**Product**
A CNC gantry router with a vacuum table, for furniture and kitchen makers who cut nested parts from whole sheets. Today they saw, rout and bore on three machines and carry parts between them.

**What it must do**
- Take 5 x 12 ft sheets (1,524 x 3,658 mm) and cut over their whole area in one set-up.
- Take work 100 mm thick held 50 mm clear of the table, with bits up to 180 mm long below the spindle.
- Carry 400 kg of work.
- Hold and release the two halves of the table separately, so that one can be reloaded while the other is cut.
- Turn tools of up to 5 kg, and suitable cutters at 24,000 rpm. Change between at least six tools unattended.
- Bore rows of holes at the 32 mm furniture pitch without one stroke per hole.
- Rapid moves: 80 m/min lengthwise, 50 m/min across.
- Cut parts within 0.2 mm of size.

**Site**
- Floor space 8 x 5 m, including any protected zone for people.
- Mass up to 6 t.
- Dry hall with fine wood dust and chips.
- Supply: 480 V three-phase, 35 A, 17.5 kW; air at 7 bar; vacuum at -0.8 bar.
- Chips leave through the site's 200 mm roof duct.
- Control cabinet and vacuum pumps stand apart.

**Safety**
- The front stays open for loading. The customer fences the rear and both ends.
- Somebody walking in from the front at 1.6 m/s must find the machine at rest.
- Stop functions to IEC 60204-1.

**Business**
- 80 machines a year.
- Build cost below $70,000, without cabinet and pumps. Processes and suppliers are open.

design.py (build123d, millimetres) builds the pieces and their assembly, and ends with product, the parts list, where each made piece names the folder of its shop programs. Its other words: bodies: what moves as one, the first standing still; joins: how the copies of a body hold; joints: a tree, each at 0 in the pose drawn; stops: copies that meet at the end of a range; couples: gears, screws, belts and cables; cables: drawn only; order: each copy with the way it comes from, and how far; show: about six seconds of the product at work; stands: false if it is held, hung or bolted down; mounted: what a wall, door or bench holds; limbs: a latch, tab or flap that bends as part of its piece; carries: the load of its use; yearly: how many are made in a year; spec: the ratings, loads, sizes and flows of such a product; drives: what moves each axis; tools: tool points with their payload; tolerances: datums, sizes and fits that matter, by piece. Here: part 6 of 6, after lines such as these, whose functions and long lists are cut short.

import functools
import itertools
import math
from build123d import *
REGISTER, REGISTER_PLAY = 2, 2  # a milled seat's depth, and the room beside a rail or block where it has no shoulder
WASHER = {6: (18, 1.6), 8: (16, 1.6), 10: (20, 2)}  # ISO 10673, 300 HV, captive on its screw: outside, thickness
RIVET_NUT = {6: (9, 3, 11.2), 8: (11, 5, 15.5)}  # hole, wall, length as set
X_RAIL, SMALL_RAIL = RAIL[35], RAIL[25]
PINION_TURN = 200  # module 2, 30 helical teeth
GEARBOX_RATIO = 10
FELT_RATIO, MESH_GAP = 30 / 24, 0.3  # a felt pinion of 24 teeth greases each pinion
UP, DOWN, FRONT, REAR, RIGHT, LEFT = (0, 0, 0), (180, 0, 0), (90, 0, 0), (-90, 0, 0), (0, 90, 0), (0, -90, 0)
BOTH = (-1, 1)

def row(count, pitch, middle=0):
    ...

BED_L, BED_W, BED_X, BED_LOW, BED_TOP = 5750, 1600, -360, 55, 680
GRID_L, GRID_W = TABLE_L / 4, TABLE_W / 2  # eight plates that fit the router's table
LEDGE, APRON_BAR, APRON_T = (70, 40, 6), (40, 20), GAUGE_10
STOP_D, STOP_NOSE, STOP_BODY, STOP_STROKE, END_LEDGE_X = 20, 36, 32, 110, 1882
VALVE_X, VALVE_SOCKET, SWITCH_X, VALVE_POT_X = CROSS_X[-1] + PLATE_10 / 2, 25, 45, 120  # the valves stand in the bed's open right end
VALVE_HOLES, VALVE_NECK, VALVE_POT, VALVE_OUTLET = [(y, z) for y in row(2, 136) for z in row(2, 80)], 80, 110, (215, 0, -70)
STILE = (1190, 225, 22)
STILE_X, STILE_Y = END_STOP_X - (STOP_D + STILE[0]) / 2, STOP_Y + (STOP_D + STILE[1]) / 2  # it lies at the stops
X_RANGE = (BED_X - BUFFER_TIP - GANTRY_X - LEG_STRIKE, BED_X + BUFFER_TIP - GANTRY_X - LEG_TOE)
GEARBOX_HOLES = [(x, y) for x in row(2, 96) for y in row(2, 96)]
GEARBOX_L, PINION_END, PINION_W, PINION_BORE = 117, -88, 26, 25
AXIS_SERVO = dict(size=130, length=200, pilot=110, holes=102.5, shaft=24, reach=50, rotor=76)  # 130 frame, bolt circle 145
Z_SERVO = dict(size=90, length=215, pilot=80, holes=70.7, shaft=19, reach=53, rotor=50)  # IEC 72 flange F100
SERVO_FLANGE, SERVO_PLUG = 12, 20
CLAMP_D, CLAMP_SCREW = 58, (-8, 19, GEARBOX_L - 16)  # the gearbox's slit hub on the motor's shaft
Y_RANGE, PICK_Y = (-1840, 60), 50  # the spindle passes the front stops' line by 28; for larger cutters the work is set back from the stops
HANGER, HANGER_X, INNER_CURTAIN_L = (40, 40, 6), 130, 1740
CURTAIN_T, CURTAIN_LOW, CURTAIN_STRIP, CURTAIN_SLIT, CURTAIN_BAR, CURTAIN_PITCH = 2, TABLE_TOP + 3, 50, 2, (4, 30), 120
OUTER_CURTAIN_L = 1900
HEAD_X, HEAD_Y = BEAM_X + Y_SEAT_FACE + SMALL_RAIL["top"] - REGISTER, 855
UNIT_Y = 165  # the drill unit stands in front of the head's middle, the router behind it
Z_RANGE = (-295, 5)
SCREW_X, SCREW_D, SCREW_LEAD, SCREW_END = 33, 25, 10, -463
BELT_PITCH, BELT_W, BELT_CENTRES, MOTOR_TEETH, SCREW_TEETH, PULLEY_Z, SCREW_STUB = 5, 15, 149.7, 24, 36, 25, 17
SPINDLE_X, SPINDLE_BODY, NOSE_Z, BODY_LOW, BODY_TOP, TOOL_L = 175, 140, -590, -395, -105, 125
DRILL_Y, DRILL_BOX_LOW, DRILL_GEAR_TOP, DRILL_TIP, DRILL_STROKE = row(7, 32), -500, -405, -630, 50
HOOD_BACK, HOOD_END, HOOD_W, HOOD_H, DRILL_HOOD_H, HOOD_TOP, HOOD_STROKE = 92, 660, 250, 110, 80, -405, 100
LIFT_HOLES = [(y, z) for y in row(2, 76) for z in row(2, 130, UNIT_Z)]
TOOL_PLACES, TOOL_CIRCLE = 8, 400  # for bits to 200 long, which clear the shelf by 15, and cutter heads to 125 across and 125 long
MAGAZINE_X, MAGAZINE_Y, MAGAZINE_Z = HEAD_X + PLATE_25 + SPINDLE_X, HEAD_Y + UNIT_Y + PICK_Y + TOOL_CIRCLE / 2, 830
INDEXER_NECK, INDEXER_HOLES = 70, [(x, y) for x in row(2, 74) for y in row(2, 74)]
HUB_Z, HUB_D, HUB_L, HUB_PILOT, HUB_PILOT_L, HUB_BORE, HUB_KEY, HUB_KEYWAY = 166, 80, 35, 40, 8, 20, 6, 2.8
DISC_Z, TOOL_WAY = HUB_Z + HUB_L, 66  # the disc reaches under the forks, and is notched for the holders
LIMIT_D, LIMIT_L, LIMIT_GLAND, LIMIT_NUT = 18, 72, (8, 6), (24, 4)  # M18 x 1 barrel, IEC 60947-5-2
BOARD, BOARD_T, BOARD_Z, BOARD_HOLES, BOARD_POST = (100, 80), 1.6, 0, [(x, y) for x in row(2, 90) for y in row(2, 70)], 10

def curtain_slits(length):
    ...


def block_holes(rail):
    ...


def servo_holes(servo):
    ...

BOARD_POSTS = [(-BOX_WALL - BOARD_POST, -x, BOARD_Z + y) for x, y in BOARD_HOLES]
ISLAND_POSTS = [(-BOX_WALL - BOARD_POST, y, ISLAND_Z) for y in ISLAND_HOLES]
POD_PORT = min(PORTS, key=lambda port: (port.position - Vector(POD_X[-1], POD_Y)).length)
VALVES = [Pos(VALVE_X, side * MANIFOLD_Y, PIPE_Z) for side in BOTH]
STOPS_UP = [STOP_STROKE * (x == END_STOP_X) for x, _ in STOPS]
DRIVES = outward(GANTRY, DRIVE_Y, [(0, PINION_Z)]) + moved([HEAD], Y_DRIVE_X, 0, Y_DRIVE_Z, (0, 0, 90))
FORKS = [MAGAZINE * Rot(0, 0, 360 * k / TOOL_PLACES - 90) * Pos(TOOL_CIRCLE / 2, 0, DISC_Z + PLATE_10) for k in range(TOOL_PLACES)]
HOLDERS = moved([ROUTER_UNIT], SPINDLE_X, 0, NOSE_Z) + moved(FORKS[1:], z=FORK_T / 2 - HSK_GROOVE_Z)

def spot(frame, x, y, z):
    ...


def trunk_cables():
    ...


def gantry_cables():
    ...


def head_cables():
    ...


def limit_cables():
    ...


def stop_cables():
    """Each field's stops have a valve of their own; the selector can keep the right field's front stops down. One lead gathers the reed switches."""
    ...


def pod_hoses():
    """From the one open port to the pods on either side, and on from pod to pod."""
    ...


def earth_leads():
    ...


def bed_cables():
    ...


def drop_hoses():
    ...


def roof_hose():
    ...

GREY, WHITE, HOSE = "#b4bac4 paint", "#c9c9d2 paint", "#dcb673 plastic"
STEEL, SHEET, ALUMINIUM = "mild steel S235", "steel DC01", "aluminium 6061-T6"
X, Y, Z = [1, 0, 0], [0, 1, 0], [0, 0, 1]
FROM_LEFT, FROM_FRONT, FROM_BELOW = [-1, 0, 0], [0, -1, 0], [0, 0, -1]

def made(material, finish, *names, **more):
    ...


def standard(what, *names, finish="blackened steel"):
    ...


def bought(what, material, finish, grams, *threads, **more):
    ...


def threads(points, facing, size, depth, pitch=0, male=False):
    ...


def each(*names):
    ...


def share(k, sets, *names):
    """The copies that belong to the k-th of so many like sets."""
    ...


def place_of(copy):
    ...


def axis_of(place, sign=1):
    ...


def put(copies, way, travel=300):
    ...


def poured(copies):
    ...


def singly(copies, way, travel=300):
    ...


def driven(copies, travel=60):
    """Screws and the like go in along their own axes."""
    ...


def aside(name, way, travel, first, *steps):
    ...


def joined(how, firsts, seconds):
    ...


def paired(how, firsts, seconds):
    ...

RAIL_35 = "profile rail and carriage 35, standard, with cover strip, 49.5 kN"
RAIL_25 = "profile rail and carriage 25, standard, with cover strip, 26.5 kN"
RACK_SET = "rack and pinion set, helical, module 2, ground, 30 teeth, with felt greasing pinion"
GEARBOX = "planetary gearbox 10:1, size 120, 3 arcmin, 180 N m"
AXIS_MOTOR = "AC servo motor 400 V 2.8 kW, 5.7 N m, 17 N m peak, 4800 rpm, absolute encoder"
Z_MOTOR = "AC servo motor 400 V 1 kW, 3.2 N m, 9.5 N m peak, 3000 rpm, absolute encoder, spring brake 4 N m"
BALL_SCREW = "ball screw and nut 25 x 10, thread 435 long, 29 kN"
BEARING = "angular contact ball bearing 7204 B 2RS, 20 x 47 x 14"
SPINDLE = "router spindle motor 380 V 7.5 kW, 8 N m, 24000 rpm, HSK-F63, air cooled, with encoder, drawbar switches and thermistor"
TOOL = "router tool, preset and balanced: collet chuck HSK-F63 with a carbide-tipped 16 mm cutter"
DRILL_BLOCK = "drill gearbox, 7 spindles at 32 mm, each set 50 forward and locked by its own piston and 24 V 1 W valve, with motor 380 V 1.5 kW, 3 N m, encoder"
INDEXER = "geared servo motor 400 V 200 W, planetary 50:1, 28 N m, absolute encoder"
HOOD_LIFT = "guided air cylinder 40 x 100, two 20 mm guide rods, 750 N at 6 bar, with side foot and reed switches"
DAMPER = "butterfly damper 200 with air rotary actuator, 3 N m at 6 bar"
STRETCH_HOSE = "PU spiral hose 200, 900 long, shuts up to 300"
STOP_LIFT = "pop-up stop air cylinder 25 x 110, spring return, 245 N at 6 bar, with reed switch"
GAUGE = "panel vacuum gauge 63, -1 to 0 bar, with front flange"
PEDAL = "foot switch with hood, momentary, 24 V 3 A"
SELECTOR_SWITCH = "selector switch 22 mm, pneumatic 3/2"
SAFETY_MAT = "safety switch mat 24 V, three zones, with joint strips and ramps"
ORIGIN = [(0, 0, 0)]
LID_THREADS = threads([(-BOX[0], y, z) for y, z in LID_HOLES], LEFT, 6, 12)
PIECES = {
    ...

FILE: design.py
    **made(SHEET, WHITE, "Front guard", "Rear guard", "Guard lid", "Post liner", "Chip chute", "Side panel", "Bay wall", "Bay lid",
           "Head cheek", "Dust box", "Dust box lid"),
    **made(STEEL, "zinc steel", "Floor pad", "Window bar", "Z chain bracket", "Z chain bar", "Bearing cap"),
    **made(STEEL, "blackened steel", "Drive flange", "Z motor plate", "Bearing spacer", "Bearing housing"),
    **made(ALUMINIUM, "aluminium", "Buffer block", "Probe post", "Carriage plate", "Z slide", "Nut bracket", "Z stop block", "Magazine hub", "Magazine disc"),
    **made("phenolic laminate", "#38363a plastic", "Grid plate"),
    **made("acetal (POM)", "black plastic", "Tool fork"),
    **made("PVC", "grey plastic", "Vacuum pipe", "Long vacuum pipe"),
    **made("PC", "clear", "Window"),
    **made("fabric", "#e6c995 plastic", "Inner curtain", "Outer curtain"),
    **made("plywood", "plywood", "Hose platform"),
    **made("pine", "pine", "Hose upright", "Hose saddle"),
    **made("FR4", "green plastic", "Valve board"),
    **made(STEEL, GREY, "X limit cam", "Y limit cam", "X switch bar"),
    **standard("ISO4762 M3x6", "Gauge screw", "Board screw"),
    **standard("ISO4762 M4x8", "Brush screw"),
    **standard("ISO4762 M4x16", "Island screw"),
    **standard("ISO4762 M6x12", "Chain end screw"),
    **standard("ISO4762 M6x16", "Chain bracket screw", "Grease pump screw", "Panel screw"),
    **standard("ISO4762 M6x20", "Vacuum valve screw", "Elbow screw", "Disc screw", "Clamp screw", "Y block screw", "Hood screw", "Bearing cap screw"),
    **standard("ISO4762 M6x25", "Y rail screw", "Z rail screw", "Hood cylinder screw", "Z block screw", "Ball nut bolt", "Z servo screw"),
    **standard("ISO4762 M6x30", "X rack screw", "Y rack screw", "Magazine motor screw"),
    **standard("ISO4762 M8x20", "Gearbox screw", "Hub screw"),
    **standard("ISO4762 M8x30", "Axis servo screw", "Y bracket screw", "Nut bracket screw"),
    **standard("ISO4762 M8x35", "X rail screw"),
    **standard("ISO4762 M8x40", "Unit screw", "Crown screw"),
    **standard("ISO4762 M8x60", "Housing screw", "Stop block screw"),
    **standard("ISO4762 M8x80", "Buffer block screw"),
    **standard("ISO4762 M10x110", "Probe post screw"),
    **standard("ISO4762 M12x40", "Beam screw"),
    **standard("ISO7380 M6x12", "Hatch screw", "Blanking screw", "Beam end screw", "Apron screw", "Leg hatch screw", "Cover screw", "Box screw", "Lid screw", "Damper screw"),
    **standard("ISO7380 M6x16", "Inner curtain screw"),
    **standard("ISO7380 M6x20", "Outer curtain screw"),
    **standard("ISO7380 M8x12", "Guard screw"),
    **standard("ISO7380 M8x20", "Arm screw", "Window screw", "Cheek screw"),
    **standard("ISO4026 M20x90", "Jack screw"),
    **standard("ISO4026 M5x8", "Pulley set screw"),
    **standard("ISO4035 M20", "Jack lock nut"),
    **standard("CLINCH M6", "Cover nut", "Pump nut", "Damper nut", finish="zinc steel"),
    **standard("CLINCH M4", "Brush nut", finish="zinc steel"),
    **standard("ISO2338 10x24", "Dowel", "Y bracket dowel", finish="steel"),
    **standard("WOOD 5x70", "Wood screw", finish="zinc steel"),
    **standard("ORING 24x3", "Port seal", finish="black rubber"),
    **standard("ORING 60x3", "Valve seal", finish="black rubber"),
    **{name: bought(f"socket screw M{size} x {length} with captive washer {WASHER[size][0]}", "steel", "blackened steel", grams,
                    threads(ORIGIN, UP, size, length - WASHER[size][1], male=True))
       for name, size, length, grams in (("Grid screw", 6, 35, 13), ("Chain bar screw", 6, 30, 12), ("Fork screw", 6, 25, 11), ("Platform screw", 6, 35, 13),
                                         ("X block screw", 8, 30, 19), ("Motor plate screw", 8, 30, 19), ("Drive flange screw", 10, 30, 32))},
    **{name: bought(f"blind rivet nut M{size}, reduced head, for a {RIVET_NUT[size][1]} mm wall, steel", "zinc steel", "zinc steel", grams,
                    threads([(0, 0, -RIVET_NUT[size][2])], DOWN, size, size + 0.5), set=True)
       for name, size, grams in (("Curtain rivet nut", 6, 3.4), ("Tower rivet nut", 6, 3.4), ("Arm rivet nut", 8, 5.8))},
    "Bearing lock nut": bought("precision lock nut M20 x 1, 32 x 10, with its locking screws", "steel", "blackened steel", 36, threads(ORIGIN, DOWN, 20, 10, 1)),
    "Earth stud": bought("earth stud M6 with contact washer, ring lug and nut", "brass", "brass", 14, threads(ORIGIN, UP, 6, 9, male=True)),
    "Cable grommet": bought("split rubber grommet for a 40 mm hole and a 15 mm cable", "rubber", "black rubber", 14),
    "Strain relief": bought("split rubber cable grommet 32 x 48 for three cables", "rubber", "black rubber", 9),
    "Port plug": bought("rubber port plug 20 for grid tables", "rubber", "black rubber", 7),
    "Hose plug": bought("rubber port plug 20 with two sockets for 6 mm hose", "rubber", "black rubber", 9),
    "Gasket cord": bought("closed-cell EPDM foam gasket cord 6.6 x 8, 0.5 m", "foam", "black rubber", 6),
    "Middle cord": bought("self-adhesive closed-cell EPDM foam strip 6 x 8, 1.6 m", "foam", "black rubber", 15),
    "Hub washer": bought("washer ISO 7094 M8, 9 x 28 x 3", "steel", "zinc steel", 13),
    "Pinion key": bought("parallel key DIN6885 A 8 x 7 x 20, steel C45", "steel C45", "bright steel", 8.04),
    "Unit key": bought("parallel key DIN6885 A 12 x 8 x 140, steel C45", "steel C45", "bright steel", 103),
    "Motor pulley key": bought("parallel key DIN6885 A 6 x 6 x 20, steel C45", "steel C45", "bright steel", 5.29),
    "Magazine key": bought("parallel key DIN6885 A 6 x 6 x 20, steel C45", "steel C45", "bright steel", 5.29),
    "Driven pulley key": bought("parallel key DIN6885 A 5 x 5 x 20, steel C45", "steel C45", "bright steel", 3.71),
    "X rail": bought(RAIL_35, "bearing steel", "ground steel", 36000),
    **{name: bought("steel-filled epoxy casting resin for machine seats, 160 MPa", "epoxy", GREY, grams)
       for name, grams in (("Guide facing", 6500), ("Table facing", 5400), ("Leg facing", 60), ("Beam grout", 230), ("Y rail facing", 740), ("Y rack facing", 580))},
    "X rail strip": bought(RAIL_35, "stainless steel", "stainless steel", 440, flexible=True),
    "X block": bought(RAIL_35, "bearing steel", "ground steel", 1450, threads(block_holes(X_RAIL), UP, 8, X_RAIL["deep"])),
    "Y rail": bought(RAIL_25, "bearing steel", "ground steel", 7250),
    "Z rail": bought(RAIL_25, "bearing steel", "ground steel", 2120),
    "Y rail strip": bought(RAIL_25, "stainless steel", "stainless steel", 130, flexible=True),
    "Z rail strip": bought(RAIL_25, "stainless steel", "stainless steel", 36, flexible=True),
    **{name: bought(RAIL_25, "bearing steel", "blackened steel", 510, threads(block_holes(SMALL_RAIL), UP, 6, SMALL_RAIL["deep"])) for name in ("Y block", "Z block")},
    "X rack": bought(RACK_SET, "steel C45", "ground steel", 23300),
    "Y rack": bought(RACK_SET, "steel C45", "ground steel", 8600),
    "Pinion": bought(RACK_SET, "steel 16MnCr5", "ground steel", 540),
    "Felt axle": bought(RACK_SET, "steel", "zinc steel", 85, threads(ORIGIN, DOWN, 8, 14, male=True)),
    "Felt pinion": bought(RACK_SET, "felt", "white plastic", 16),
    "Gearbox housing": bought(GEARBOX, "steel", "black paint", 5200, threads([(x, y, 0) for x, y in GEARBOX_HOLES], DOWN, 8, 14),
                              threads([(x, y, GEARBOX_L) for x, y in servo_holes(AXIS_SERVO)], UP, 8, 22)),
    "Gearbox output": bought(GEARBOX, "steel", "steel", 1500),
    "Gearbox input": bought(GEARBOX, "steel", "steel", 700, threads([(1, *CLAMP_SCREW[1:])], LEFT, 6, 17)),
    "Axis servo stator": bought(AXIS_MOTOR, "aluminium", "black paint", 7400),
    "Axis servo rotor": bought(AXIS_MOTOR, "steel", "steel", 3200),
    "Z servo stator": bought(Z_MOTOR, "aluminium", "black paint", 3700, threads([(x, y, 0) for x, y in servo_holes(Z_SERVO)], DOWN, 6, SERVO_FLANGE)),
    "Z servo rotor": bought(Z_MOTOR, "steel", "steel", 1500),
    "Ball screw": bought(BALL_SCREW, "bearing steel", "bright steel", 1640, threads([(0, 0, PULLEY_Z)], UP, 20, 17, 1, True)),
    "Ball nut": bought(BALL_SCREW, "bearing steel", "grey steel", 572),
    "Bearing inner ring": bought(BEARING, "bearing steel", "ground steel", 45),
    "Bearing outer ring": bought(BEARING, "bearing steel", "ground steel", 65),
    "Motor pulley": bought("timing pulley HTD 5M, 24 teeth, 15 mm belt, bore 19, keyway", "steel", "steel", 170, threads([(-17, 0, 25)], LEFT, 5, 7.5)),
    "Driven pulley": bought("timing pulley HTD 5M, 36 teeth, 15 mm belt, bore 17, keyway", "steel", "steel", 400, threads([(-17, 0, 25)], LEFT, 5, 8.5)),
    "Z belt": bought("timing belt HTD 5M, 15 wide, endless, 450 long, 90 teeth", "rubber", "black rubber", 23, flexible=True),
    "X buffer": bought("parabolic rubber buffer 72 x 95, M12", "rubber", "black rubber", 340, threads(ORIGIN, UP, 12, 22, male=True)),
    "Y buffer": bought("rubber stop buffer 40 x 30, M8, 70 Shore A", "rubber", "black rubber", 60, threads(ORIGIN, UP, 8, 12, male=True)),
    "Z buffer": bought("rubber stop buffer 20 x 20, M6", "rubber", "black rubber", 14, threads(ORIGIN, UP, 6, 12, male=True)),
    "Round cover": bought("snap-in cover for a 100 mm hole", "HDPE", "#989ca4 plastic", 22),
    "Spindle housing": bought(SPINDLE, "aluminium", "aluminium", 22000, threads([(SPINDLE_X + SPINDLE_BODY / 2, y, z) for y, z in LIFT_HOLES], RIGHT, 6, 14)),
    "Spindle rotor": bought(SPINDLE, "steel", "ground steel", 9000),
    "Tool holder": bought(TOOL, "steel", "ground steel", 1100),
    "Cutter": bought(TOOL, "tool steel", "grey steel", 130),
    "Drill gearbox": bought(DRILL_BLOCK, "aluminium", "#a9b3a3 paint", 24000),
    "Drill motor rotor": bought(DRILL_BLOCK, "steel", "steel", 4200),
    **{name: bought(DRILL_BLOCK, "steel", "steel", 260) for name in ("Left hand gear", "Right hand gear")},
    "Left hand drill": bought(DRILL_BLOCK, "steel", "#c8502a paint", 280),
    "Right hand drill": bought(DRILL_BLOCK, "steel", "blackened steel", 280),
    "Hood cylinder": bought(HOOD_LIFT, "aluminium", "aluminium", 2800),
    "Hood cylinder rod": bought(HOOD_LIFT, "steel", "chrome", 2500),
    "Brush": bought("oval ring brush 182 x 232, nylon bristles 75 long, with flange", "PA6", "white plastic", 260),
    "Drill brush": bought("frame brush 110 x 236, nylon bristles 75 long, with flange", "PA6", "white plastic", 240),
    "Damper case": bought(DAMPER, "aluminium", "aluminium", 850),
    "Damper disc": bought(DAMPER, "aluminium", "aluminium", 220),
    "Magazine motor": bought(INDEXER, "aluminium", "black paint", 5200, threads([(x, y, 0) for x, y in INDEXER_HOLES], UP, 6, 14)),
    "Magazine motor shaft": bought(INDEXER, "steel", "steel", 800, threads([(0, 0, DISC_Z + HUB_PILOT_L - 1)], UP, 8, 20)),
    "Length probe": bought("tool length probe 24 V, M20 stud", "steel", "black paint", 900, threads(ORIGIN, UP, 20, 18, male=True)),
    # The gun lifts out of its bracket for the nipples of the blocks, ball nuts and felt pinions; the two are drawn as one
    "Grease pump": bought("hand grease pump with cartridge, 200 mm nozzle and wall bracket", "aluminium", "#23366f paint", 1400),
    "Grease nipple": bought("funnel grease nipple DIN 3405 A, M6", "steel", "zinc steel", 2, threads(ORIGIN, UP, 6, 6, male=True)),
    "Stop cylinder": bought(STOP_LIFT, "aluminium", "aluminium", 225, threads(ORIGIN, UP, STOP_NOSE, LEDGE[2], 1.5, True)),
    "Stop pin": bought(STOP_LIFT, "steel", "grey steel", 365),
    "Vacuum valve": bought("vacuum solenoid valve 3/2 DN50, latching, 24 V 12 W, with vent, non-return flap and chip strainer", "PVC", "dark grey plastic", 3000,
                           threads([(SWITCH_X, 0, VALVE_NECK / 2)], UP, 10, 12, 1)),
    "Vacuum switch": bought("vacuum switch 24 V, M10x1, set to -0.4 bar", "brass", "nickel", 90, threads(ORIGIN, UP, 10, 8, 1, True)),
    "Vacuum elbow": bought("flanged pipe elbow DN50", "PVC", "dark grey plastic", 700),
    "Vacuum pod": bought("vacuum block 120 x 200 x 50 for grid tables, with groove lugs and two hose ports", "PA6", "#c5c8b4 plastic", 900),
    "Door stile": bought("planed maple board 1190 x 225 x 22", "maple", "maple", 3900, prop=True),
    "Gauge case": bought(GAUGE, "steel", "black paint", 140),
    "Gauge dial": bought(GAUGE, "aluminium", "white paint", 8),
    "Gauge fitting": bought("push-in fitting M10x1, tube 6", "brass", "nickel", 14, threads(ORIGIN, UP, 10, 8, 1, True)),
    "Selector switch": bought(SELECTOR_SWITCH, "PA6", "black plastic", 40, threads(ORIGIN, UP, 22, 16, 1.5, True)),
    "Selector nut": bought("panel nut M22 x 1.5", "PA6", "black plastic", 4, threads(ORIGIN, DOWN, 22, 6, 1.5)),
    "Drop hose": bought(STRETCH_HOSE, "TPU", "#b98d52 plastic", 850),

    "Drop hose cuff": bought(STRETCH_HOSE, "TPU", "#b98d52 plastic", 80),
    "Dust hose": bought("PU spiral extraction hose 200, 7 m", "TPU", HOSE, 7500),
    **{name: bought("worm drive hose clip 200 to 220", "stainless steel", "stainless steel", 70) for name in ("Hose clip", "Cuff clip")},
    "Dust pipe": bought("spiral duct 200, EN 1506, 590 long", "galvanised steel", "zinc steel", 2300),
    "Blast gate": bought("blast gate 200", "aluminium", "aluminium", 1700),
    "X cable chain": bought("closed cable chain 130 x 50, R200, 5.5 m, with end brackets and their M6 fixings", "PA6-GF30", "black plastic", 12900),
    "Y cable chain": bought("closed cable chain 130 x 50, R235, 2.8 m, with end brackets and their M6 fixings", "PA6-GF30", "black plastic", 6600),
    "Z cable chain": bought("closed cable chain 60 x 44, R110, 0.8 m, with end brackets and their M6 fixings", "PA6-GF30", "black plastic", 950),
    "Connection box": bought("terminal box 350 x 270 x 150 with supply connectors and a vented valve compartment, 480 V 35 A", "steel", GREY, 8500, LID_THREADS,
                             threads(ISLAND_POSTS, LEFT, 4, BOARD_POST - 1)),
    "Gantry junction box": bought("terminal box 350 x 270 x 150 with 16 sockets, 480 V 35 A", "steel", GREY, 7500, LID_THREADS),
    "Head junction box": bought("terminal box 350 x 270 x 150 with 18 sockets and a vented valve compartment, 480 V 35 A", "steel", GREY, 7500, LID_THREADS,
                                threads(BOARD_POSTS, LEFT, 3, BOARD_POST - 1), threads(ISLAND_POSTS, LEFT, 4, BOARD_POST - 1)),
    "Box lid": bought("enclosure lid 350 x 270", "steel", GREY, 1480),
    "Valve island": bought("pneumatic solenoid valve island, four 5/2 valves, 24 V 2.5 W each", "aluminium", "aluminium", 750),
    "Stop valve": bought("pneumatic solenoid valve island, two 3/2 valves, 24 V 2.5 W each", "aluminium", "aluminium", 470),
    "Limit switch": bought("inductive safety limit switch M18x1, flush, range 8 mm, 24 V, two channels, normally closed, with lead and keyed M12 plug", "brass", "nickel", 80,
                           threads(ORIGIN, DOWN, LIMIT_D, LIMIT_L, 1, True)),
    "Limit switch nut": bought("thin nut M18 x 1, 24 across flats", "brass", "nickel", 8, threads(ORIGIN, DOWN, LIMIT_D, LIMIT_NUT[1], 1)),
    "Pedal hood": bought(PEDAL, "aluminium", "#a5201e paint", 1300),
    "Pedal treadle": bought(PEDAL, "PA6", "black plastic", 200),
    **{name: bought(SAFETY_MAT, "rubber", "#5c5856 plastic", grams) for name, grams in (("Mat", 30100), ("Half mat", 15100), ("End mat", 26000))},
    "Mat joint": bought(SAFETY_MAT, "PVC", "#cdb92a plastic", 1200),
    "Mat edge": bought(SAFETY_MAT, "aluminium", "aluminium", 7000),
}

RACK_DRIVES, SLIDES = ["front X", "rear X", "Y"], ["drill", "router"]
DRIVE_CASE = ("Drive flange", "Drive flange screw", "Gearbox housing", "Gearbox screw", "Axis servo stator", "Axis servo screw", "Felt axle")
BOX_PARTS = ("Box screw", "Box lid", "Lid screw", "Earth stud")
LIMIT_PARTS = ("Limit switch", "Limit switch nut")
SLIDE_PARTS = ("Z block", "Z block screw", "Z slide", "Ball nut", "Ball nut bolt", "Nut bracket", "Nut bracket screw", "Unit screw",
               "Z chain bracket", "Strain relief", "Chain bracket screw", "Z cable chain", "Chain end screw", "Unit key", "Grease nipple")
HOOD_PARTS = ("Hood bar", "Hood screw", "Brush nut", "Brush screw", "Drop hose cuff", "Cuff clip")
DRILLS, DRILL_GEARS = (sorted(each(f"Left hand {part}", f"Right hand {part}"), key=lambda copy: place_of(copy).position.Y) for part in ("drill", "gear"))
MIDDLE_DRILL = len(DRILLS) // 2

BODIES = {
    "bed": ["Girder floor-1"],
    "gantry": each("X block", "X block screw", "Leg plate", "Leg cheek", "Leg front", "Leg back", "Leg floor", "Leg cap", "Leg hatch", "Leg hatch screw",
                   "Front guard arm", "Rear guard arm", "Chain arm", "Beam", "Beam end", "Beam screw", "Dowel", "Y rail seat", "Y rack seat", "Y rail",
                   "Y rail screw", "Y rack", "Y rack screw", "Buffer lug", "Y buffer", "Y trough", "Y trough tail", "Curtain hanger", "Inner curtain", "Inner curtain bar",
                   "Inner curtain screw", "Front guard", "Rear guard", "Guard lid", "Guard screw", "Post liner", "Chip chute", "Window", "Window bar",
                   "Window screw", "Side panel", "Panel top tube", "Panel bottom tube", "Panel end bar", "Panel screw", "Outer curtain", "Outer curtain bar",
                   "Outer curtain screw", "Bay wall", "Bay lid", "Grease pump", "Grease pump screw", "Magazine shelf", "Magazine motor",
                   "Magazine motor screw", "Gantry junction box", "Cable grommet", "Arm rivet nut", "Arm screw", "Curtain rivet nut", "Pump nut",
                   "Leg facing", "Strike pad", "Beam pad", "Beam grout", "Y rail facing", "Y rack facing", "Y rail strip", "Beam end screw",
                   "X switch bar", "Y limit cam")
    + share(0, 3, *DRIVE_CASE) + share(1, 3, *DRIVE_CASE, *BOX_PARTS) + share(0, 2, *LIMIT_PARTS),
    "head": each("Y block", "Y block screw", "Carriage plate", "Y drive bracket", "Y bracket screw", "Z rail", "Z rail screw", "Bearing housing",
                 "Housing screw", "Bearing outer ring", "Bearing cap", "Bearing cap screw", "Z stop block", "Stop block screw", "Z buffer", "Z motor plate",
                 "Motor plate screw", "Z servo stator", "Z servo screw", "Z belt", "Head cheek", "Cheek screw", "Motor cover", "Cover screw", "Dust box",
                 "Dust box lid", "Drop hose", "Hose clip", "Dust pipe", "Blast gate", "Dust hose", "Tower foot", "Tower arm", "Tower post", "Tower bar",
                 "Hose platform", "Platform screw", "Hose upright", "Hose saddle", "Wood screw", "Head junction box", "Valve board", "Board screw",
                 "Valve island", "Z chain bar", "Chain bar screw", "Cover nut", "Tower rivet nut", "Y bracket foot", "Y bracket dowel", "Z rail strip",
                 "Crown tube", "Crown foot", "Crown screw", "Damper case", "Damper nut", "Damper screw")
    + ["Duct collar-3"] + share(2, 3, *DRIVE_CASE, *BOX_PARTS) + share(1, 2, "Island screw", *LIMIT_PARTS),
    "drill slide": share(0, 2, *SLIDE_PARTS, *HOOD_PARTS) + each("Drill gearbox", "Drill hood tray", "Drill hood lid", "Drill brush") + ["Duct collar-1"],
    "router slide": share(1, 2, *SLIDE_PARTS) + each("Spindle housing", "Hood cylinder", "Hood cylinder screw"),
    "hood": share(1, 2, *HOOD_PARTS) + each("Hood cylinder rod", "Router hood tray", "Router hood lid", "Brush") + ["Duct collar-2"],
    "spindle": ["Spindle rotor-1", "Tool holder-1", "Cutter-1"],
    "magazine": each("Magazine motor shaft", "Magazine key", "Magazine hub", "Hub washer", "Hub screw", "Magazine disc", "Disc screw")
    + each("Tool fork")[:-1] + each("Fork screw")[:-2] + each("Tool holder")[1:] + each("Cutter")[1:],
    "X chain": ["X cable chain-1"],
    "Y chain": ["Y cable chain-1"],
    **{f"{name} pinion": share(k, 3, "Gearbox output", "Pinion", "Pinion key") for k, name in enumerate(RACK_DRIVES)},
    **{f"{name} rotor": share(k, 3, "Gearbox input", "Clamp screw", "Axis servo rotor") for k, name in enumerate(RACK_DRIVES)},
    **{f"{name} felt": share(k, 3, "Felt pinion") for k, name in enumerate(RACK_DRIVES)},
    **{f"{name} Z screw": share(k, 2, "Ball screw", "Bearing inner ring", "Bearing spacer", "Bearing lock nut", "Driven pulley", "Driven pulley key")
       + [f"Pulley set screw-{k + 3}"] for k, name in enumerate(SLIDES)},
    **{f"{name} Z rotor": share(k, 2, "Z servo rotor", "Motor pulley", "Motor pulley key") + [f"Pulley set screw-{k + 1}"] for k, name in enumerate(SLIDES)},
    **{f"drill {k + 1}": [copy] + ["Drill motor rotor-1"] * (k == MIDDLE_DRILL) for k, copy in enumerate(DRILL_GEARS)},
    **{f"bit {k + 1}": [copy] for k, copy in enumerate(DRILLS)},
    **{f"{name} damper": [f"Damper disc-{k + 1}"] for k, name in enumerate(SLIDES)},
    **{f"stop {k + 1}": [copy] for k, copy in enumerate(each("Stop pin"))},
}


def slide(name, on, moves, copy, axis, travel, **more):
    return {"name": name, "type": "slide", "on": on, "moves": moves, "at": list(place_of(copy).position), "axis": axis, "range": list(travel), **more}


def hinge(name, on, copy, axis=Z):
    return {"name": name, "type": "hinge", "on": on, "moves": name, "at": list(place_of(copy).position), "axis": axis}


def strips(name, layers, length):
    """The strips of a curtain that drag over the work: those of the layer that meets it, and those that lie on them."""
    span, root = row(2, STILE[1] + 4, STILE_Y), -CURTAIN_BAR[1]
    for layer, limb, more in zip(layers, (name, f"{name} behind"), ({"after": {f"{name} behind": 70}}, {})):
        place = place_of(layer)
        slits = [spot(place, 0, y, 0).Y for y in curtain_slits(length) + row(2, length + CURTAIN_SLIT)]
        span = max(y for y in slits if y < span[0]), min(y for y in slits if y > span[1])
        near, far = sorted(y * place.x_axis.direction.X for y in span)
        yield {"name": limb, "of": layer, "box": [[-1, near, -300], [CURTAIN_T + 1, far, root]], "at": list(spot(place, CURTAIN_T / 2, (near + far) / 2, root)),
               "axis": Y, "range": [0, 70], **more}
        root += CURTAIN_T


def geared(follows, drive, ratio, *between):
    return {"follows": follows, "drive": drive, "ratio": ratio, "between": list(between), "unit": True}


WAY_CLEAR = {"stop 9": -STOP_STROKE, "stop 10": -STOP_STROKE, "outer strips behind": 55, "outer strips": 55, "inner strips behind": 60, "inner strips": 60}
OFF_MAGAZINE = {"Y": -500}

JOINTS = [
    slide("X", "bed", "gantry", "X block-1", X, X_RANGE, after=WAY_CLEAR),
    slide("Y", "gantry", "head", "Y block-1", Y, Y_RANGE),
    slide("drill Z", "head", "drill slide", "Z block-1", Z, Z_RANGE),
    slide("router Z", "head", "router slide", "Z block-5", Z, Z_RANGE, after=OFF_MAGAZINE),
    slide("hood", "router slide", "hood", "Hood bar-3", Z, (-HOOD_STROKE, 0)),
    hinge("spindle", "router slide", "Tool holder-1"),
    hinge("magazine", "gantry", "Magazine hub-1"),
    # A long chain's end links are screwed to its trough and to the chain arm or the head's box, and its bend rolls along at half the axis's speed.
    slide("X chain", "bed", "X chain", "X cable chain-1", X, [end / 2 for end in X_RANGE], lifts_off=True),
    slide("Y chain", "gantry", "Y chain", "Y cable chain-1", Y, [end / 2 for end in Y_RANGE], lifts_off=True),
    *(hinge(f"{name} {part}", on, f"{piece}-{k + 1}", axis) for k, (name, on, axis) in enumerate(zip(RACK_DRIVES, ("gantry", "gantry", "head"), (Y, Y, Z)))
      for part, piece in (("pinion", "Pinion"), ("rotor", "Axis servo rotor"), ("felt", "Felt pinion"))),
    *(hinge(f"{name} Z {part}", "head", f"{piece}-{k + 1}") for k, name in enumerate(SLIDES) for part, piece in (("screw", "Ball screw"), ("rotor", "Z servo rotor"))),
    *(hinge(f"drill {k + 1}", "drill slide", copy) for k, copy in enumerate(DRILL_GEARS)),
    *(slide(f"bit {k + 1}", f"drill {k + 1}", f"bit {k + 1}", copy, Z, (-DRILL_STROKE, 0)) for k, copy in enumerate(DRILLS)),
    *({**hinge(f"{name} damper", "head", f"Damper disc-{k + 1}", Y), "range": [0, 90]} for k, name in enumerate(SLIDES)),
    *(slide(f"stop {k + 1}", "bed", f"stop {k + 1}", f"Stop cylinder-{k + 1}", Z, (-up, STOP_STROKE - up)) for k, up in enumerate(STOPS_UP)),
]

COUPLES = [
    *(geared(f"{name} pinion", name[-1], -360 / PINION_TURN, f"Pinion-{k + 1}", bar) for k, (name, bar) in enumerate(zip(RACK_DRIVES, each("X rack", "Y rack")))),
    *(geared(f"{name} rotor", f"{name} pinion", GEARBOX_RATIO, f"Gearbox input-{k + 1}", f"Gearbox output-{k + 1}") for k, name in enumerate(RACK_DRIVES)),
    *(geared(f"{name} felt", f"{name} pinion", -FELT_RATIO, *share(k, 3, "Felt pinion", "Pinion")) for k, name in enumerate(RACK_DRIVES)),
    *(geared(f"{name} Z screw", f"{name} Z", -360 / SCREW_LEAD, f"Ball screw-{k + 1}", f"Ball nut-{k + 1}") for k, name in enumerate(SLIDES)),
    *({"follows": f"{name} Z rotor", "drive": f"{name} Z screw", "between": share(k, 2, "Motor pulley", "Driven pulley"), "belt": f"Z belt-{k + 1}"}
      for k, name in enumerate(SLIDES)),
    *(geared(f"drill {n + side}", f"drill {n}", -1, DRILL_GEARS[n + side - 1], DRILL_GEARS[n - 1])
      for side in BOTH for n in range(MIDDLE_DRILL + 1, MIDDLE_DRILL + 1 + side * MIDDLE_DRILL, side)),
    {"follows": "X chain", "drive": "X", "ratio": 0.5, "cable": True},
    {"follows": "Y chain", "drive": "Y", "ratio": 0.5, "cable": True},
]

END_STOPS = [
    *({"joint": "X", "at": end, "between": [f"Strike pad-{k + 1}", f"X buffer-{k + 1}"]} for k, end in enumerate(X_RANGE)),
    *({"joint": "Y", "at": end, "between": ["Y drive bracket-1", f"Y buffer-{k + 1}"]} for k, end in enumerate(Y_RANGE)),
    *({"joint": f"{name} Z", "at": end, "between": [f"Nut bracket-{n + 1}", f"Z buffer-{4 * n + 2 * k + 1}"]} for n, name in enumerate(SLIDES) for k, end in enumerate(Z_RANGE)),
]

# Forces at the joint: motor torque x ratio / pinion radius or lead, at 93 % through a rack drive and 85 % through belt and screw.
# The amplifiers limit Z to 4000 N. Spindle and drills give their full torque up to 9000 and 4800 rpm, and constant power above.
MOTORS = [
    *({"joint": "X", "by": share(k, 3, "Axis servo stator", "Axis servo rotor"), "rated": 1650, "peak": 4900, "speed": 1600} for k in range(2)),
    {"joint": "Y", "by": share(2, 3, "Axis servo stator", "Axis servo rotor"), "rated": 1650, "peak": 4900, "speed": 1000},
    *({"joint": f"{name} Z", "by": share(k, 2, "Z servo stator", "Z servo rotor"), "rated": 2500, "peak": 4000, "speed": 333, "brake": True} for k, name in enumerate(SLIDES)),
    {"joint": "spindle", "by": ["Spindle housing-1", "Spindle rotor-1"], "rated": 8, "peak": 9.5, "speed": 144000},
    {"joint": f"drill {MIDDLE_DRILL + 1}", "by": ["Drill gearbox-1", "Drill motor rotor-1"], "rated": 3, "peak": 5, "speed": 45000},
    {"joint": "magazine", "by": ["Magazine motor-1", "Magazine motor shaft-1"], "rated": 28, "peak": 60, "speed": 180},
    {"joint": "hood", "by": ["Hood cylinder-1", "Hood cylinder rod-1"], "rated": 630, "peak": 750, "speed": 200},
    *({"joint": f"bit {k + 1}", "by": [DRILL_GEARS[k], copy], "rated": 110, "peak": 185, "speed": 300} for k, copy in enumerate(DRILLS)),
    *({"joint": f"{name} damper", "by": share(k, 2, "Damper case", "Damper disc"), "rated": 3, "peak": 3, "speed": 180} for k, name in enumerate(SLIDES)),
    *({"joint": f"stop {k + 1}", "by": [f"Stop cylinder-{k + 1}", copy], "rated": 245, "peak": 245, "speed": 200} for k, copy in enumerate(each("Stop pin"))),
]


def girder_welds(k, outer):
    inner, (floor,), (top,) = (share(k, 2, name) for name in ("Inner wall", "Girder floor", "Girder top"))
    plates = share(k, 2, "Girder rib", "Girder end")
    return [*joined("weld", floor, plates + inner + outer + share(k, 2, "Foot plate", "End foot plate")),
            *joined("weld", top, inner + outer + share(k, 2, "Girder end")),
            *joined("weld", outer, share(k, 2, "Guide seat", "Canopy")),
            *([inner[place_of(copy).position.X > BED_X], copy, "weld"] for copy in plates + each("Cross tube", "Station tube", "Bulkhead")),
            *joined("weld", top, each("Table tube")), [*inner, "weld"], [*outer, "weld"]]


def grid_under(copy):
    return min(each("Grid plate"), key=lambda plate: (place_of(plate).position - place_of(copy).position).length)


def leg_welds(k):
    return [*joined("weld", [f"Leg plate-{k + 1}", f"Leg cheek-{k + 1}"], share(k, 2, "Leg front", "Leg back", "Leg floor", "Leg cap")),
            *joined("weld", f"Leg plate-{k + 1}", [each("Front guard arm", "Rear guard arm")[k], *share(k, 2, "Strike pad")])]


# All welds are MAG fillets or butts; on sheet they are stitched, and round the table tubes and manifolds they are closed and leak-tested.
# Screws go in with medium thread lock, which also seals those that enter a vacuum duct; the window's have a nylon patch, as the liquid cracks the pane.
JOINS = [
    *girder_welds(0, each("Front wall left", "Front wall right")), *girder_welds(1, each("Rear wall")),
    *paired("weld", each("Cross tube"), each("Bulkhead")),
    *joined("weld", "Pickup post-1", ["Girder top-1", "Pickup plate-1"]),
    *joined("weld", ["Girder floor-2", "X trough-1"], each("Trough bracket")),
    *paired("weld", each("Rear wall"), each("X limit cam")), ["Leg plate-2", "X switch bar-1", "weld"], *joined("weld", "Beam-1", each("Y limit cam")),
    *joined("weld", each("Front side bar", "Rear side bar"), each("Table tube", "End ledge", "End apron")),
    ["Front side bar-1", "Front ledge-1", "weld"], ["Canopy-1", "Apron bar-1", "weld"],  # stitch-welded, 40 in every 200, from the middle out
    *(weld for k in range(2) for weld in joined("weld", f"Manifold-{k + 1}", share(k, 2, "Manifold cap") + share(1 - k, 2, "Table tube"))),
    *leg_welds(0), *leg_welds(1), ["Leg plate-2", "Chain arm-1", "weld"], ["Leg cheek-2", "Magazine shelf-1", "weld"],
    *joined("weld", "Beam-1", each("Beam end", "Beam pad", "Y rail seat", "Y rack seat", "Buffer lug", "Y trough", "Y trough tail", "Curtain hanger")),
    ["Y drive bracket-1", "Y bracket foot-1", "weld"],
    *joined("weld", "Front guard-1", ["Guard lid-1", "Post liner-1", "Chip chute-1"]), ["Post liner-1", "Chip chute-1", "weld"],
    *joined("weld", "Rear guard-1", ["Guard lid-2", "Bay wall-1"]), *joined("weld", "Bay wall-1", each("Bay lid")),
    *joined("weld", each("Panel top tube", "Panel bottom tube"), each("Side panel", "Panel end bar")),
    *joined("weld", each("Head cheek"), each("Dust box", "Dust box lid", "Tower foot")), ["Head cheek-1", "Tower arm-1", "weld"],
    *joined("weld", each("Crown tube"), each("Dust box", "Tower foot")), *paired("weld", 2 * each("Crown tube"), each("Head cheek", "Crown foot")),
    *joined("weld", "Dust box lid-1", ["Dust box-1", "Duct collar-3"]),
    *joined("weld", "Tower foot-1", each("Tower arm")), *paired("weld", each("Tower arm"), each("Tower post")), *joined("weld", "Tower bar-1", each("Tower post")),
    *joined("weld", "Drill hood lid-1", ["Drill hood tray-1", "Duct collar-1"]), *joined("weld", "Router hood lid-1", ["Router hood tray-1", "Duct collar-2"]),
    *joined("weld", share(0, 2, "Hood bar"), each("Drill hood lid", "Drill hood tray")),
    *joined("weld", share(1, 2, "Hood bar"), each("Router hood lid", "Router hood tray")),
    *joined("press", "Motor cover-1", each("Cover nut")), *joined("press", "Rear guard-1", each("Pump nut")), *joined("press", "Dust box-1", each("Damper nut")),
    *joined("press", "Drill hood tray-1", share(0, 2, "Brush nut")), *joined("press", "Router hood tray-1", share(1, 2, "Brush nut")),
    *joined("crimp", "Panel bottom tube-1", each("Curtain rivet nut")), *joined("crimp", "Tower bar-1", each("Tower rivet nut")),
    *joined("crimp", "Front guard arm-1", share(0, 2, "Arm rivet nut")), *joined("crimp", "Rear guard arm-1", share(1, 2, "Arm rivet nut")),
    *paired("press", each("Leg floor", "Leg cap", "Z chain bracket"), each("Cable grommet", "Strain relief")),
    *([a, b, "glue"] for a, b in itertools.combinations(each("Grid plate"), 2)  # polyurethane sealant in the joints
      if (place_of(a).position - place_of(b).position).length < GRID_L + 1),
    *([grid_under(copy), copy, "press"] for copy in each("Port plug", "Hose plug", "Gasket cord")),
    *(pair for k in range(2) for pair in joined("glue", f"Middle cord-{k + 1}", [f"Grid plate-{k + 2}", f"Grid plate-{k + 6}"])),
    *paired("glue", each("Guide seat", "Y rail seat", "Y rack seat", "Leg cap"), each("Guide facing", "Y rail facing", "Y rack facing", "Beam grout")),
    *(pair for k in range(2) for pair in joined("glue", f"Leg plate-{k + 1}", share(k, 2, "Leg facing"))),
    *joined("glue", "Table facing-1", each("Table tube", "Front side bar", "Rear side bar")),  # the resin is cast on bare, blasted steel
    *paired("glue", each("Vacuum elbow"), each("Vacuum pipe", "Long vacuum pipe")),  # solvent cement
    *paired("press", each("Vacuum valve"), each("Vacuum pipe", "Long vacuum pipe")),  # the lip seal of a push-fit socket
    *paired("press", each("Gearbox output"), each("Pinion")),
    *paired("clamp", each("Gearbox input"), each("Axis servo rotor")),
    ["Spindle rotor-1", "Tool holder-1", "snap"],  # disc springs pull the drawbar and lock its gripper; air releases it
    *paired("snap", each("Tool fork")[1:], each("Tool holder")[1:]),
    *joined("snap", "Front wall left-1", each("Round cover")),
    *paired("snap", each("X rail", "Y rail", "Z rail"), each("X rail strip", "Y rail strip", "Z rail strip")),
    *(pair for k in range(2) for pair in joined("press", f"Leg cap-{k + 1}", share(k, 2, "Dowel"))), *joined("press", "Y bracket foot-1", each("Y bracket dowel")),
    *paired("clamp", each("Hose clip", "Cuff clip"), each("Drop hose", "Dust hose", "Drop hose cuff")),
    *paired("press", each("Drop hose", "Dust hose", "Drop hose cuff"), each("Damper case", "Blast gate", "Duct collar")),  # pushed on, under the clips
    *joined("crimp", "Dust pipe-1", ["Duct collar-3", "Blast gate-1"]),  # pushed on and blind-riveted on site
    *joined("rests", each("Vacuum pod"), ["Grid plate-4"]), ["Vacuum pod-1", "Grid plate-3", "rests"], *joined("rests", "Door stile-1", each("Vacuum pod")),
    *joined("rests", "Pedal hood-1", ["Mat-1", "Mat-4", "Mat edge-1"]), *joined("rests", "Pedal hood-2", ["Mat-2", "Mat edge-1"]),
    *paired("rests", each("Jack screw"), each("Floor pad")),
]


def girder_steps(k, outer):
    out, inward = (FROM_FRONT, Y)[k], (Y, FROM_FRONT)[k]
    return [put(share(k, 2, "Girder rib", "Girder end"), Z), *singly(share(k, 2, "Inner wall"), inward), *singly(outer, out),
            put(share(k, 2, "Girder top"), Z), put(share(k, 2, "Guide seat"), out), put(share(k, 2, "Canopy"), out),
            put(share(k, 2, "Foot plate", "End foot plate"), FROM_BELOW)]


def felt_step(k):
    return put(share(k, 3, "Felt axle", "Felt pinion"), axis_of(DRIVES[k], -1), 60)


def limit_steps(k):
    """Each switch comes through its slot with the outer nut on, and the inner nut locks it."""
    switches, nuts = share(k, 2, "Limit switch"), share(k, 2, "Limit switch nut")
    return [*(step for switch, nut in zip(switches, nuts[2:]) for step in aside(switch.lower(), axis_of(place_of(switch)), 80, switch, *driven([nut]))),
            *driven(nuts[:2], 70)]


def leg_steps(k):
    out = (FROM_FRONT, Y)[k]
    extras = [["Front guard arm-1"], ["Rear guard arm-1", "Chain arm-1", "Magazine shelf-1", "X switch bar-1"]][k]
    return aside(f"leg {k + 1}", out, 400, f"Leg plate-{k + 1}", *singly(share(k, 2, "Leg floor", "Leg front", "Leg back", "Leg cheek"), out),
                 put(f"Leg cap-{k + 1}", Z), *map(put, share(k, 2, "Strike pad"), (FROM_LEFT, X)), put(extras, out),
                 *poured(share(k, 2, "Leg facing")), *driven(share(k, 2, "Arm rivet nut")), put(each("Cable grommet")[k::2], FROM_BELOW, 20), felt_step(k),
                 *(limit_steps(0) if k else []))


def drive_steps(k):
    out, under = axis_of(DRIVES[k]), axis_of(DRIVES[k], -1)
    return [*aside(f"{RACK_DRIVES[k]} drive", out, 450, share(k, 3, "Gearbox housing", "Gearbox output", "Gearbox input"),
                   put(f"Drive flange-{k + 1}", under), *driven(share(k, 3, "Gearbox screw")),
                   put(f"Pinion key-{k + 1}", (X, X, Y)[k], 150), put(f"Pinion-{k + 1}", under, 60),
                   put(share(k, 3, "Axis servo stator", "Axis servo rotor"), out), *driven(share(k, 3, "Axis servo screw", "Clamp screw"), 250)),
            *driven(share(k, 3, "Drive flange screw"))]


def z_drive_steps(k):
    n, buffers = k + 1, share(k, 2, "Z buffer")
    rings = zip(share(k, 2, "Bearing inner ring"), share(k, 2, "Bearing outer ring"))
    return [*aside(f"{SLIDES[k]} ball screw", X, 200, share(k, 2, "Ball screw", "Ball nut"), put(f"Nut bracket-{n}", Z), *driven(share(k, 2, "Ball nut bolt", "Grease nipple")),
                   *aside(f"{SLIDES[k]} bearing", Z, 200, f"Bearing housing-{n}", *driven(buffers[2:]), *(put(list(pair), Z, 60) for pair in rings),
                          put(f"Bearing cap-{n}", Z), *driven(share(k, 2, "Bearing cap screw"))),
                   *singly(share(k, 2, "Bearing spacer", "Bearing lock nut"), Z, 80), put(f"Driven pulley key-{n}", X, 80)),
            *driven(share(k, 2, "Housing screw"), 100),
            *aside(f"{SLIDES[k]} stop", X, 200, f"Z stop block-{n}", *driven(buffers[:2])), *driven(share(k, 2, "Stop block screw"), 100),
            *aside(f"{SLIDES[k]} Z motor", Z, 350, f"Z motor plate-{n}", put(share(k, 2, "Z servo stator", "Z servo rotor"), FROM_BELOW),
                   *driven(share(k, 2, "Z servo screw")), put(f"Motor pulley key-{n}", FROM_LEFT, 80)),
            *driven(share(k, 2, "Motor plate screw")), put(share(k, 2, "Motor pulley", "Driven pulley"), Z),
            *driven([f"Pulley set screw-{n}", f"Pulley set screw-{n + 2}"], 20),
            {"put": [f"Z belt-{n}"], "in_place": "wound"}]  # the endless belt is slid on together with its two pulleys


def hood_steps(k, brush):
    name, n = SLIDES[k].capitalize(), k + 1
    steps = [{"put": [f"{name} hood lid-1"]}, put(f"Duct collar-{n}", Z), put(share(k, 2, "Hood bar"), FROM_BELOW),
             *aside(f"{SLIDES[k]} tray", FROM_BELOW, 300, f"{name} hood tray-1", *driven(share(k, 2, "Brush nut"))),
             put(brush, FROM_BELOW), *driven(share(k, 2, "Brush screw")),
             *aside(f"{SLIDES[k]} cuff", Z, 100, f"Drop hose cuff-{n}", put(f"Cuff clip-{n}", FROM_BELOW, 40))]
    return [{"group": f"{SLIDES[k]} hood", "steps": steps}, {"put": [f"@{SLIDES[k]} hood"], "path": [[0, 0, -190], [700, 0, 0]]}]


ORDER = [
    # the bed and the table frame are welded
    {"put": ["Girder floor-1"]}, *girder_steps(0, each("Front wall left", "Front wall right")),
    put(each("Cross tube", "Station tube"), Y), put(each("Bulkhead"), Z, 500),
    *aside("rear girder", Y, 300, "Girder floor-2", *girder_steps(1, each("Rear wall")), put(each("Trough bracket"), FROM_BELOW),
           put(each("X trough", "X limit cam"), Y)),
    put("Apron bar-1", Z), *singly(each("Pickup post", "Pickup plate"), Z),
    *aside("table frame", Z, 300, "Front side bar-1", put(each("Table tube"), Y), put("Rear side bar-1", Y), put("Front ledge-1", FROM_FRONT),
           put(each("End ledge"), Z), put(each("End apron"), Z), put(each("Manifold"), FROM_BELOW), put(each("Manifold cap"), FROM_BELOW)),
    *poured(each("Guide facing", "Table facing")),
    # vacuum, while the bed lies on trestles; then feet, stops and probe
    *(step for k in (1, 2) for step in aside(f"vacuum elbow {k}", FROM_BELOW, 600, f"Vacuum elbow-{k}", put(f"Valve seal-{k}", Z, 30))),
    *driven(each("Elbow screw"), 600), put(each("Vacuum pipe", "Long vacuum pipe"), X, 3100),
    put(each("Vacuum valve"), X), *driven(each("Vacuum valve screw", "Vacuum switch"), 250),
    *driven(each("Jack screw"), 100), *driven(each("Jack lock nut"), 80), put(each("Floor pad"), FROM_BELOW, 30),
    put(each("Stop cylinder", "Stop pin"), Z), *driven(each("Gauge fitting"), 100),
    put("Probe post-1", Z), *driven(each("Probe post screw"), 200), *driven(each("Length probe")),
    put(each("Hatch", "Long hatch", "Round cover"), FROM_FRONT), *driven(each("Hatch screw", "Blanking screw")),
    # X guides, legs, beam and X drives
    *driven(each("X rail", "X rack"), 100), *driven(each("X rail screw", "X rack screw")), *driven(each("X rail strip")),
    put(each("X block"), FROM_LEFT, 900), *leg_steps(0), *leg_steps(1), *driven(each("X block screw")),
    *aside("beam", Z, 300, "Beam-1", put("Beam end-1", FROM_FRONT), put("Beam end-2", Y), put(each("Y rail seat"), X),
           put(each("Y rack seat", "Buffer lug", "Y trough", "Y limit cam"), Z), put("Y trough tail-1", Z), put(each("Curtain hanger", "Beam pad"), FROM_BELOW),
           *poured(each("Y rail facing", "Y rack facing")),
           *driven(each("Y rail", "Y rack")), *driven(each("Y rail screw", "Y rack screw", "Y buffer")), *driven(each("Y rail strip", "Beam end screw"))),
    *poured(each("Beam grout")), *driven(each("Beam screw"), 350), *driven(each("Dowel"), 350), *drive_steps(0), *drive_steps(1),
    *(step for k in range(4) for step in aside(f"buffer {k + 1}", (FROM_FRONT, Y)[k // 2], 100, f"Buffer block-{k + 1}", *driven([f"X buffer-{k + 1}"]))),
    *driven(each("Buffer block screw"), 120),
    *singly(each("Inner curtain", "Inner curtain bar"), X, 100), *driven(each("Inner curtain screw")),
    # magazine
    put(["Magazine motor-1", "Magazine motor shaft-1"], FROM_BELOW, 150), *driven(each("Magazine motor screw")), put("Magazine key-1", X, 80),
    *singly(each("Magazine hub", "Hub washer", "Hub screw", "Magazine disc"), Z, 60), *driven(each("Disc screw", "Tool fork")), *driven(each("Fork screw")),
    *({"put": share(k, TOOL_PLACES, "Tool holder", "Cutter"), "path": [list(FORKS[k].x_axis.direction * 50), [0, 0, 80]]} for k in range(1, TOOL_PLACES)),
    # carriage and slides
    put(each("Y block"), Y, 550),
    {"group": "carriage", "steps": [{"put": ["Carriage plate-1"]}, *aside("Y bracket", FROM_LEFT, 300, "Y bracket foot-1", put("Y drive bracket-1", FROM_LEFT)),
                                    *driven(each("Y bracket screw", "Y bracket dowel", "Z rail")), *driven(each("Z rail screw")), felt_step(2), *limit_steps(1)]},
    {"put": ["@carriage"], "path": [[REGISTER + 1, 0, 0], [0, 0, 900]]},
    *driven(each("Y block screw", "Z rail strip")), put(each("Z block"), Z, 500), *drive_steps(2), *z_drive_steps(0), *z_drive_steps(1),
    # each bearing housing is tightened with its slide at the top, so that the nut sets it in line
    put(each("Z slide"), X), *driven(each("Z block screw", "Nut bracket screw", "Unit key")),
    *(step for k, name in enumerate(SLIDES)
      for step in aside(f"{name} chain", Z, 300, f"Z chain bracket-{k + 1}", *singly(share(k, 2, "Strain relief", "Z cable chain"), Z),
                        *driven(share(k, 2, "Chain end screw")))),
    *driven(each("Chain bracket screw"), 250), put("Z chain bar-1", Z), *driven(each("Chain bar screw")),
    put(each("Spindle housing", "Spindle rotor"), X), put(each("Drill gearbox", "Drill motor rotor") + DRILL_GEARS + DRILLS, X), *driven(each("Unit screw"), 200),
    put(each("Hood cylinder", "Hood cylinder rod"), X), *driven(each("Hood cylinder screw"), 100),
    *hood_steps(0, "Drill brush-1"), *hood_steps(1, "Brush-1"),
    *driven(each("Hood screw")),
    put(share(0, TOOL_PLACES, "Tool holder", "Cutter"), FROM_BELOW, 100),
    # head housing, boxes and Y chain
    *aside("head frame", Z, 650, "Dust box-1", *driven(each("Damper nut")), put("Dust box lid-1", Z), put("Duct collar-3", Z),
           put(each("Crown tube"), FROM_LEFT), put(each("Crown foot"), FROM_BELOW),
           put("Head cheek-1", FROM_FRONT), put("Head cheek-2", Y), put("Tower foot-1", Z), put(each("Tower arm"), Z), put(each("Tower post"), Z), put("Tower bar-1", Z),
           *driven(each("Tower rivet nut")), put(each("Damper case", "Damper disc"), FROM_BELOW), *driven(each("Damper screw")),
           *(step for k in (1, 2) for step in aside(f"drop hose {k}", FROM_BELOW, 100, f"Drop hose-{k}", put(f"Hose clip-{k}", Z, 40)))),
    *driven(each("Cheek screw", "Earth stud")), *driven(each("Crown screw"), 150),
    *aside("motor cover", FROM_LEFT, 300, "Motor cover-1", *driven(each("Cover nut"))), *driven(each("Cover screw")),
    put(each("Connection box", "Gantry junction box", "Head junction box"), FROM_LEFT), *driven(each("Box screw"), 200),
    put(each("Valve board", "Valve island", "Stop valve"), FROM_LEFT), *driven(each("Board screw", "Island screw"), 200),
    put("Y cable chain-1", Z, 600), put(each("Box lid"), FROM_LEFT), *driven(each("Lid screw")),
    put("Leg hatch-1", FROM_FRONT), put("Leg hatch-2", Y, 80), *driven(each("Leg hatch screw")),
    # table top and apron; the finished machine skims its own table
    put(each("Port seal"), Z, 30), *singly(each("Grid plate"), Z, 100), *driven(each("Grid screw", "Port plug", "Hose plug", "Gasket cord")),
    put("Apron left-1", FROM_FRONT, 30), *aside("right apron", FROM_FRONT, 200, "Apron right-1", *driven(each("Selector switch")), *driven(each("Selector nut"))),
    *driven(each("Apron screw"), 30), put(each("Gauge case", "Gauge dial"), FROM_FRONT), *driven(each("Gauge screw")),
    # guard; the key reaches two of its screws through the holes of the last two window screws
    *aside("front guard", FROM_FRONT, 400, "Front guard-1", put("Post liner-1", Z, 1200), put("Chip chute-1", Z, 1200), put("Guard lid-1", Z),
           put("Window-1", FROM_BELOW, 1200), put(each("Window bar"), FROM_BELOW, 1200), *driven(each("Window screw")[2:])),
    *aside("rear guard", Y, 600, "Rear guard-1", put("Bay wall-1", Y), put(each("Bay lid"), Y), put("Guard lid-2", Z), *driven(each("Pump nut"))),
    *driven(each("Guard screw", "Arm screw")),
    *aside("side panel", X, 200, "Side panel-1", put(each("Panel top tube", "Panel bottom tube"), FROM_LEFT), put(each("Panel end bar"), FROM_LEFT),
           *driven(each("Curtain rivet nut")), *singly(each("Outer curtain", "Outer curtain bar"), FROM_LEFT), *driven(each("Outer curtain screw"))),
    *driven(each("Panel screw") + each("Window screw")[:2]), put("Grease pump-1", X), *driven(each("Grease pump screw")),
    # X chain, dust extraction, mats, pedals and the work
    put("X cable chain-1", X, 5600),
    *aside("hose saddle", Z, 200, "Hose platform-1", put(each("Hose upright"), Z), put("Hose saddle-1", Z), *driven(each("Wood screw"), 100)),
    *driven(each("Platform screw")), *singly(each("Dust pipe", "Blast gate"), Z, 100),
    *aside("dust hose", Z, 300, "Dust hose-1", put("Hose clip-3", FROM_BELOW, 40)),
    *singly(["Mat-1", "Half mat-1"] + each("Mat joint") + each("Mat")[1:] + each("End mat"), Z, 20), put(each("Mat edge"), Z, 14),
    put(each("Pedal hood", "Pedal treadle"), FROM_FRONT), *driven(each("Middle cord")), put(each("Vacuum pod"), Z), put("Door stile-1", Z),
]

CUT_Y = STILE_Y + STILE[1] / 2 + 8.5 - HEAD_Y - UNIT_Y
CUT_X = [STILE_X + side * (STILE[0] / 2 - 10) - MAGAZINE_X for side in BOTH]

product = {
    "name": "CNC gantry router with grid vacuum table",
    "yearly": 80,
    "pieces": PIECES,
    "bodies": BODIES,
    "joins": JOINS,
    "joints": JOINTS,
    "couples": COUPLES,
    "stops": END_STOPS,
    "drives": MOTORS,
    "tools": [{"on": "Cutter-1", "at": list(spot(HOLDERS[0], 0, 0, -TOOL_L)), "payload_kg": 5}],
    "limbs": [*strips("outer strips", each("Outer curtain"), OUTER_CURTAIN_L), *strips("inner strips", each("Inner curtain")[::-1], INNER_CURTAIN_L)],
    # Supply, all from the cabinet through the connection box:
    #   480 V 3~ mains, behind a main switch and 35 A fuses, feeds six servo amplifiers and two inverters there, each with its own breaker;
    #   24 V 10 A from its power supply, with a 2 A electronic fuse in each feed that leaves the cabinet; air at 7 bar, regulated to 6.
    # Trunks, through the X and Y chains; all are PUR chain cables, rated to flex at 7.5 diameters, and are gripped in the end brackets:
    #   22 mm: servo power, 2.5 mm2 a phase for 18 A peak (X, X, Y), 1 mm2 for 8 A peak (Z, Z, magazine), and the Z brakes' 24 V outputs
    #   18 mm: inverter outputs, 4 mm2 for the spindle's 18 A and 1.5 mm2 for the drill motor's 4 A
    #   14 mm: encoder pairs and thermistors;  12 mm blue: air
    #   12 mm grey, 30 cores of 0.25 mm2: 24 V, the tool release's own two poles, four valve commands, seven drill outputs, drawbar and reed switches,
    #   the spindle fan's own two poles, and two channels of each limit switch
    # Every power lead has its earth core, and each box is bonded to a stud of its own on the bed, the beam or the carriage.
    # Each servo takes one hybrid lead (power, brake, encoder) from the nearest box. Spindle and drill block take power, signals and a bundle of
    # air tubes through their Z chains. The valve board switches the plus of the island's four valves: hood, taper blast, dampers and tool release.
    # The spindle's bundle has five tubes: 6 mm for tool release and taper blast, 4 mm for hood up, hood down and the labyrinth's purge, which the island's
    # supply port feeds all the time. Its fan, 24 V 0.8 A, hangs on an output in the cabinet, through the grey trunk and the spindle's signal lead.
    # Each of the drill block's seven valves hangs on a 24 V 0.5 A output of its own in the cabinet, through the grey trunk and the block's signal lead.
    # On the bed: two pedals, the probe, two vacuum switches and the stops' reed switches go to 24 V inputs; each field's vacuum valve and stop valve
    # hang on 24 V outputs. A pedal clamps or vents its field, but not while that field is being cut.
    # Stop circuit, category 1 of IEC 60204-1, all in two channels to the safety controller: the stop buttons on cabinet and hand terminal, the mat zones
    # beside the gantry, the gate switch of the fence that must close the rear and both ends, the vacuum switch of the field in work, and the limit switches.
    #   1. All six amplifiers and both inverters brake under power into the cabinet's braking resistors (SS1, IEC 61800-5-2). X and Y slow at 6 m/s2:
    #      from full speed X stands after 0.31 s and 280 mm, and Y after 0.21 s; a walker needs 1.06 s from the mat's edge to the guard.
    #   2. After 0.35 s the controller takes the amplifiers' torque away (STO) and drops the Z brakes; the inverters follow at standstill, within 6 s.
    #   3. With STO, a drive fault or a power cut, normally closed contactors put resistors across the X and Y motors, which then brake themselves.
    #   The vacuum valves latch, so the work stays held. Nothing starts without vacuum, or before the reset button outside the mats is pressed.
    # While somebody stands in a mat zone away from the gantry, X is held to 15 m/min. The total draw is held to 17.5 kW at all times.
    # Tool release: its valve gets both poles through two guided contacts of the standstill monitor, which reads the spindle's encoder and closes them
    # only with the spindle at rest and its inverter in STO. The drawbar switches must report a clamped tool before the inverter is enabled.
    # The absolute encoders keep each axis 3 mm short of its buffers, and the safety controller watches its braking ramp toward them.
    # Overtravel: each of the four limit switches plugs into the nearest box, and has two safe inputs of its own through the grey trunk. The first switch of
    # an axis to open trips the stop, whatever position the encoders report; that axis goes straight to STO and its resistors, which draw the motors' peak
    # current at full speed. The first switch is bridged only while the speed monitor finds less than 0.3 m/s toward that end, for parking, probing and tool
    # changes. The second trips at any speed, and the axis is then backed off from the hand terminal.
    "cables": [*trunk_cables(), *gantry_cables(), *head_cables(), *bed_cables(), *stop_cables(), *pod_hoses(), *earth_leads(), *drop_hoses(), roof_hose(),
               *limit_cables()],
    "order": ORDER,

    "show": [
        {"move": WAY_CLEAR, "seconds": 0.6},
        {"move": {"X": 2500, "Y": CUT_Y}, "seconds": 2},
        {"move": {"X": CUT_X[0], "spindle": 1800}, "seconds": 0.7},
        {"move": {"router Z": -192, "hood": -95, "magazine": 90, "spindle": 3600}, "seconds": 0.9},
        {"move": {"X": CUT_X[1], "spindle": 10800}, "seconds": 2, "steady": True},
        {"move": {"router Z": 0, "hood": 0, "magazine": 0}, "seconds": 0.8},
        {"move": {"X": CUT_X[1] - 400, "Y": STILE_Y - HEAD_Y + UNIT_Y, "drill damper": 90, "router damper": 90}, "seconds": 0.6},
        {"move": {"drill Z": -197, "bit 3": -DRILL_STROKE, "bit 5": -DRILL_STROKE, f"drill {MIDDLE_DRILL + 1}": 1800}, "seconds": 0.8},
        {"move": {"drill Z": 0, "bit 3": 0, "bit 5": 0}, "seconds": 0.7},
    ],
    "carries": [{"on": each("Grid plate"), "newtons": 4000}],
    "tolerances": {"together": [["Beam pad", "Leg cap"], ["Carriage plate", "Y bracket foot"]]},  # the dowel holes are reamed once these have been squared
    "stands": False,
    "mounted": each("Floor pad", "Mat edge"),  # anchored to the floor
    "spec": {"grams": 5134000, "volts": 480, "watts": 17500, "rpm": 24000,
             "flows": [{"of": "air", "bar": -0.8, "in": list(spot(POD_PORT, 0, 0, 5)), "out": list(spot(VALVES[0] * Pos(VALVE_OUTLET), -5, 0, 0)), "bore": 6}]},
}
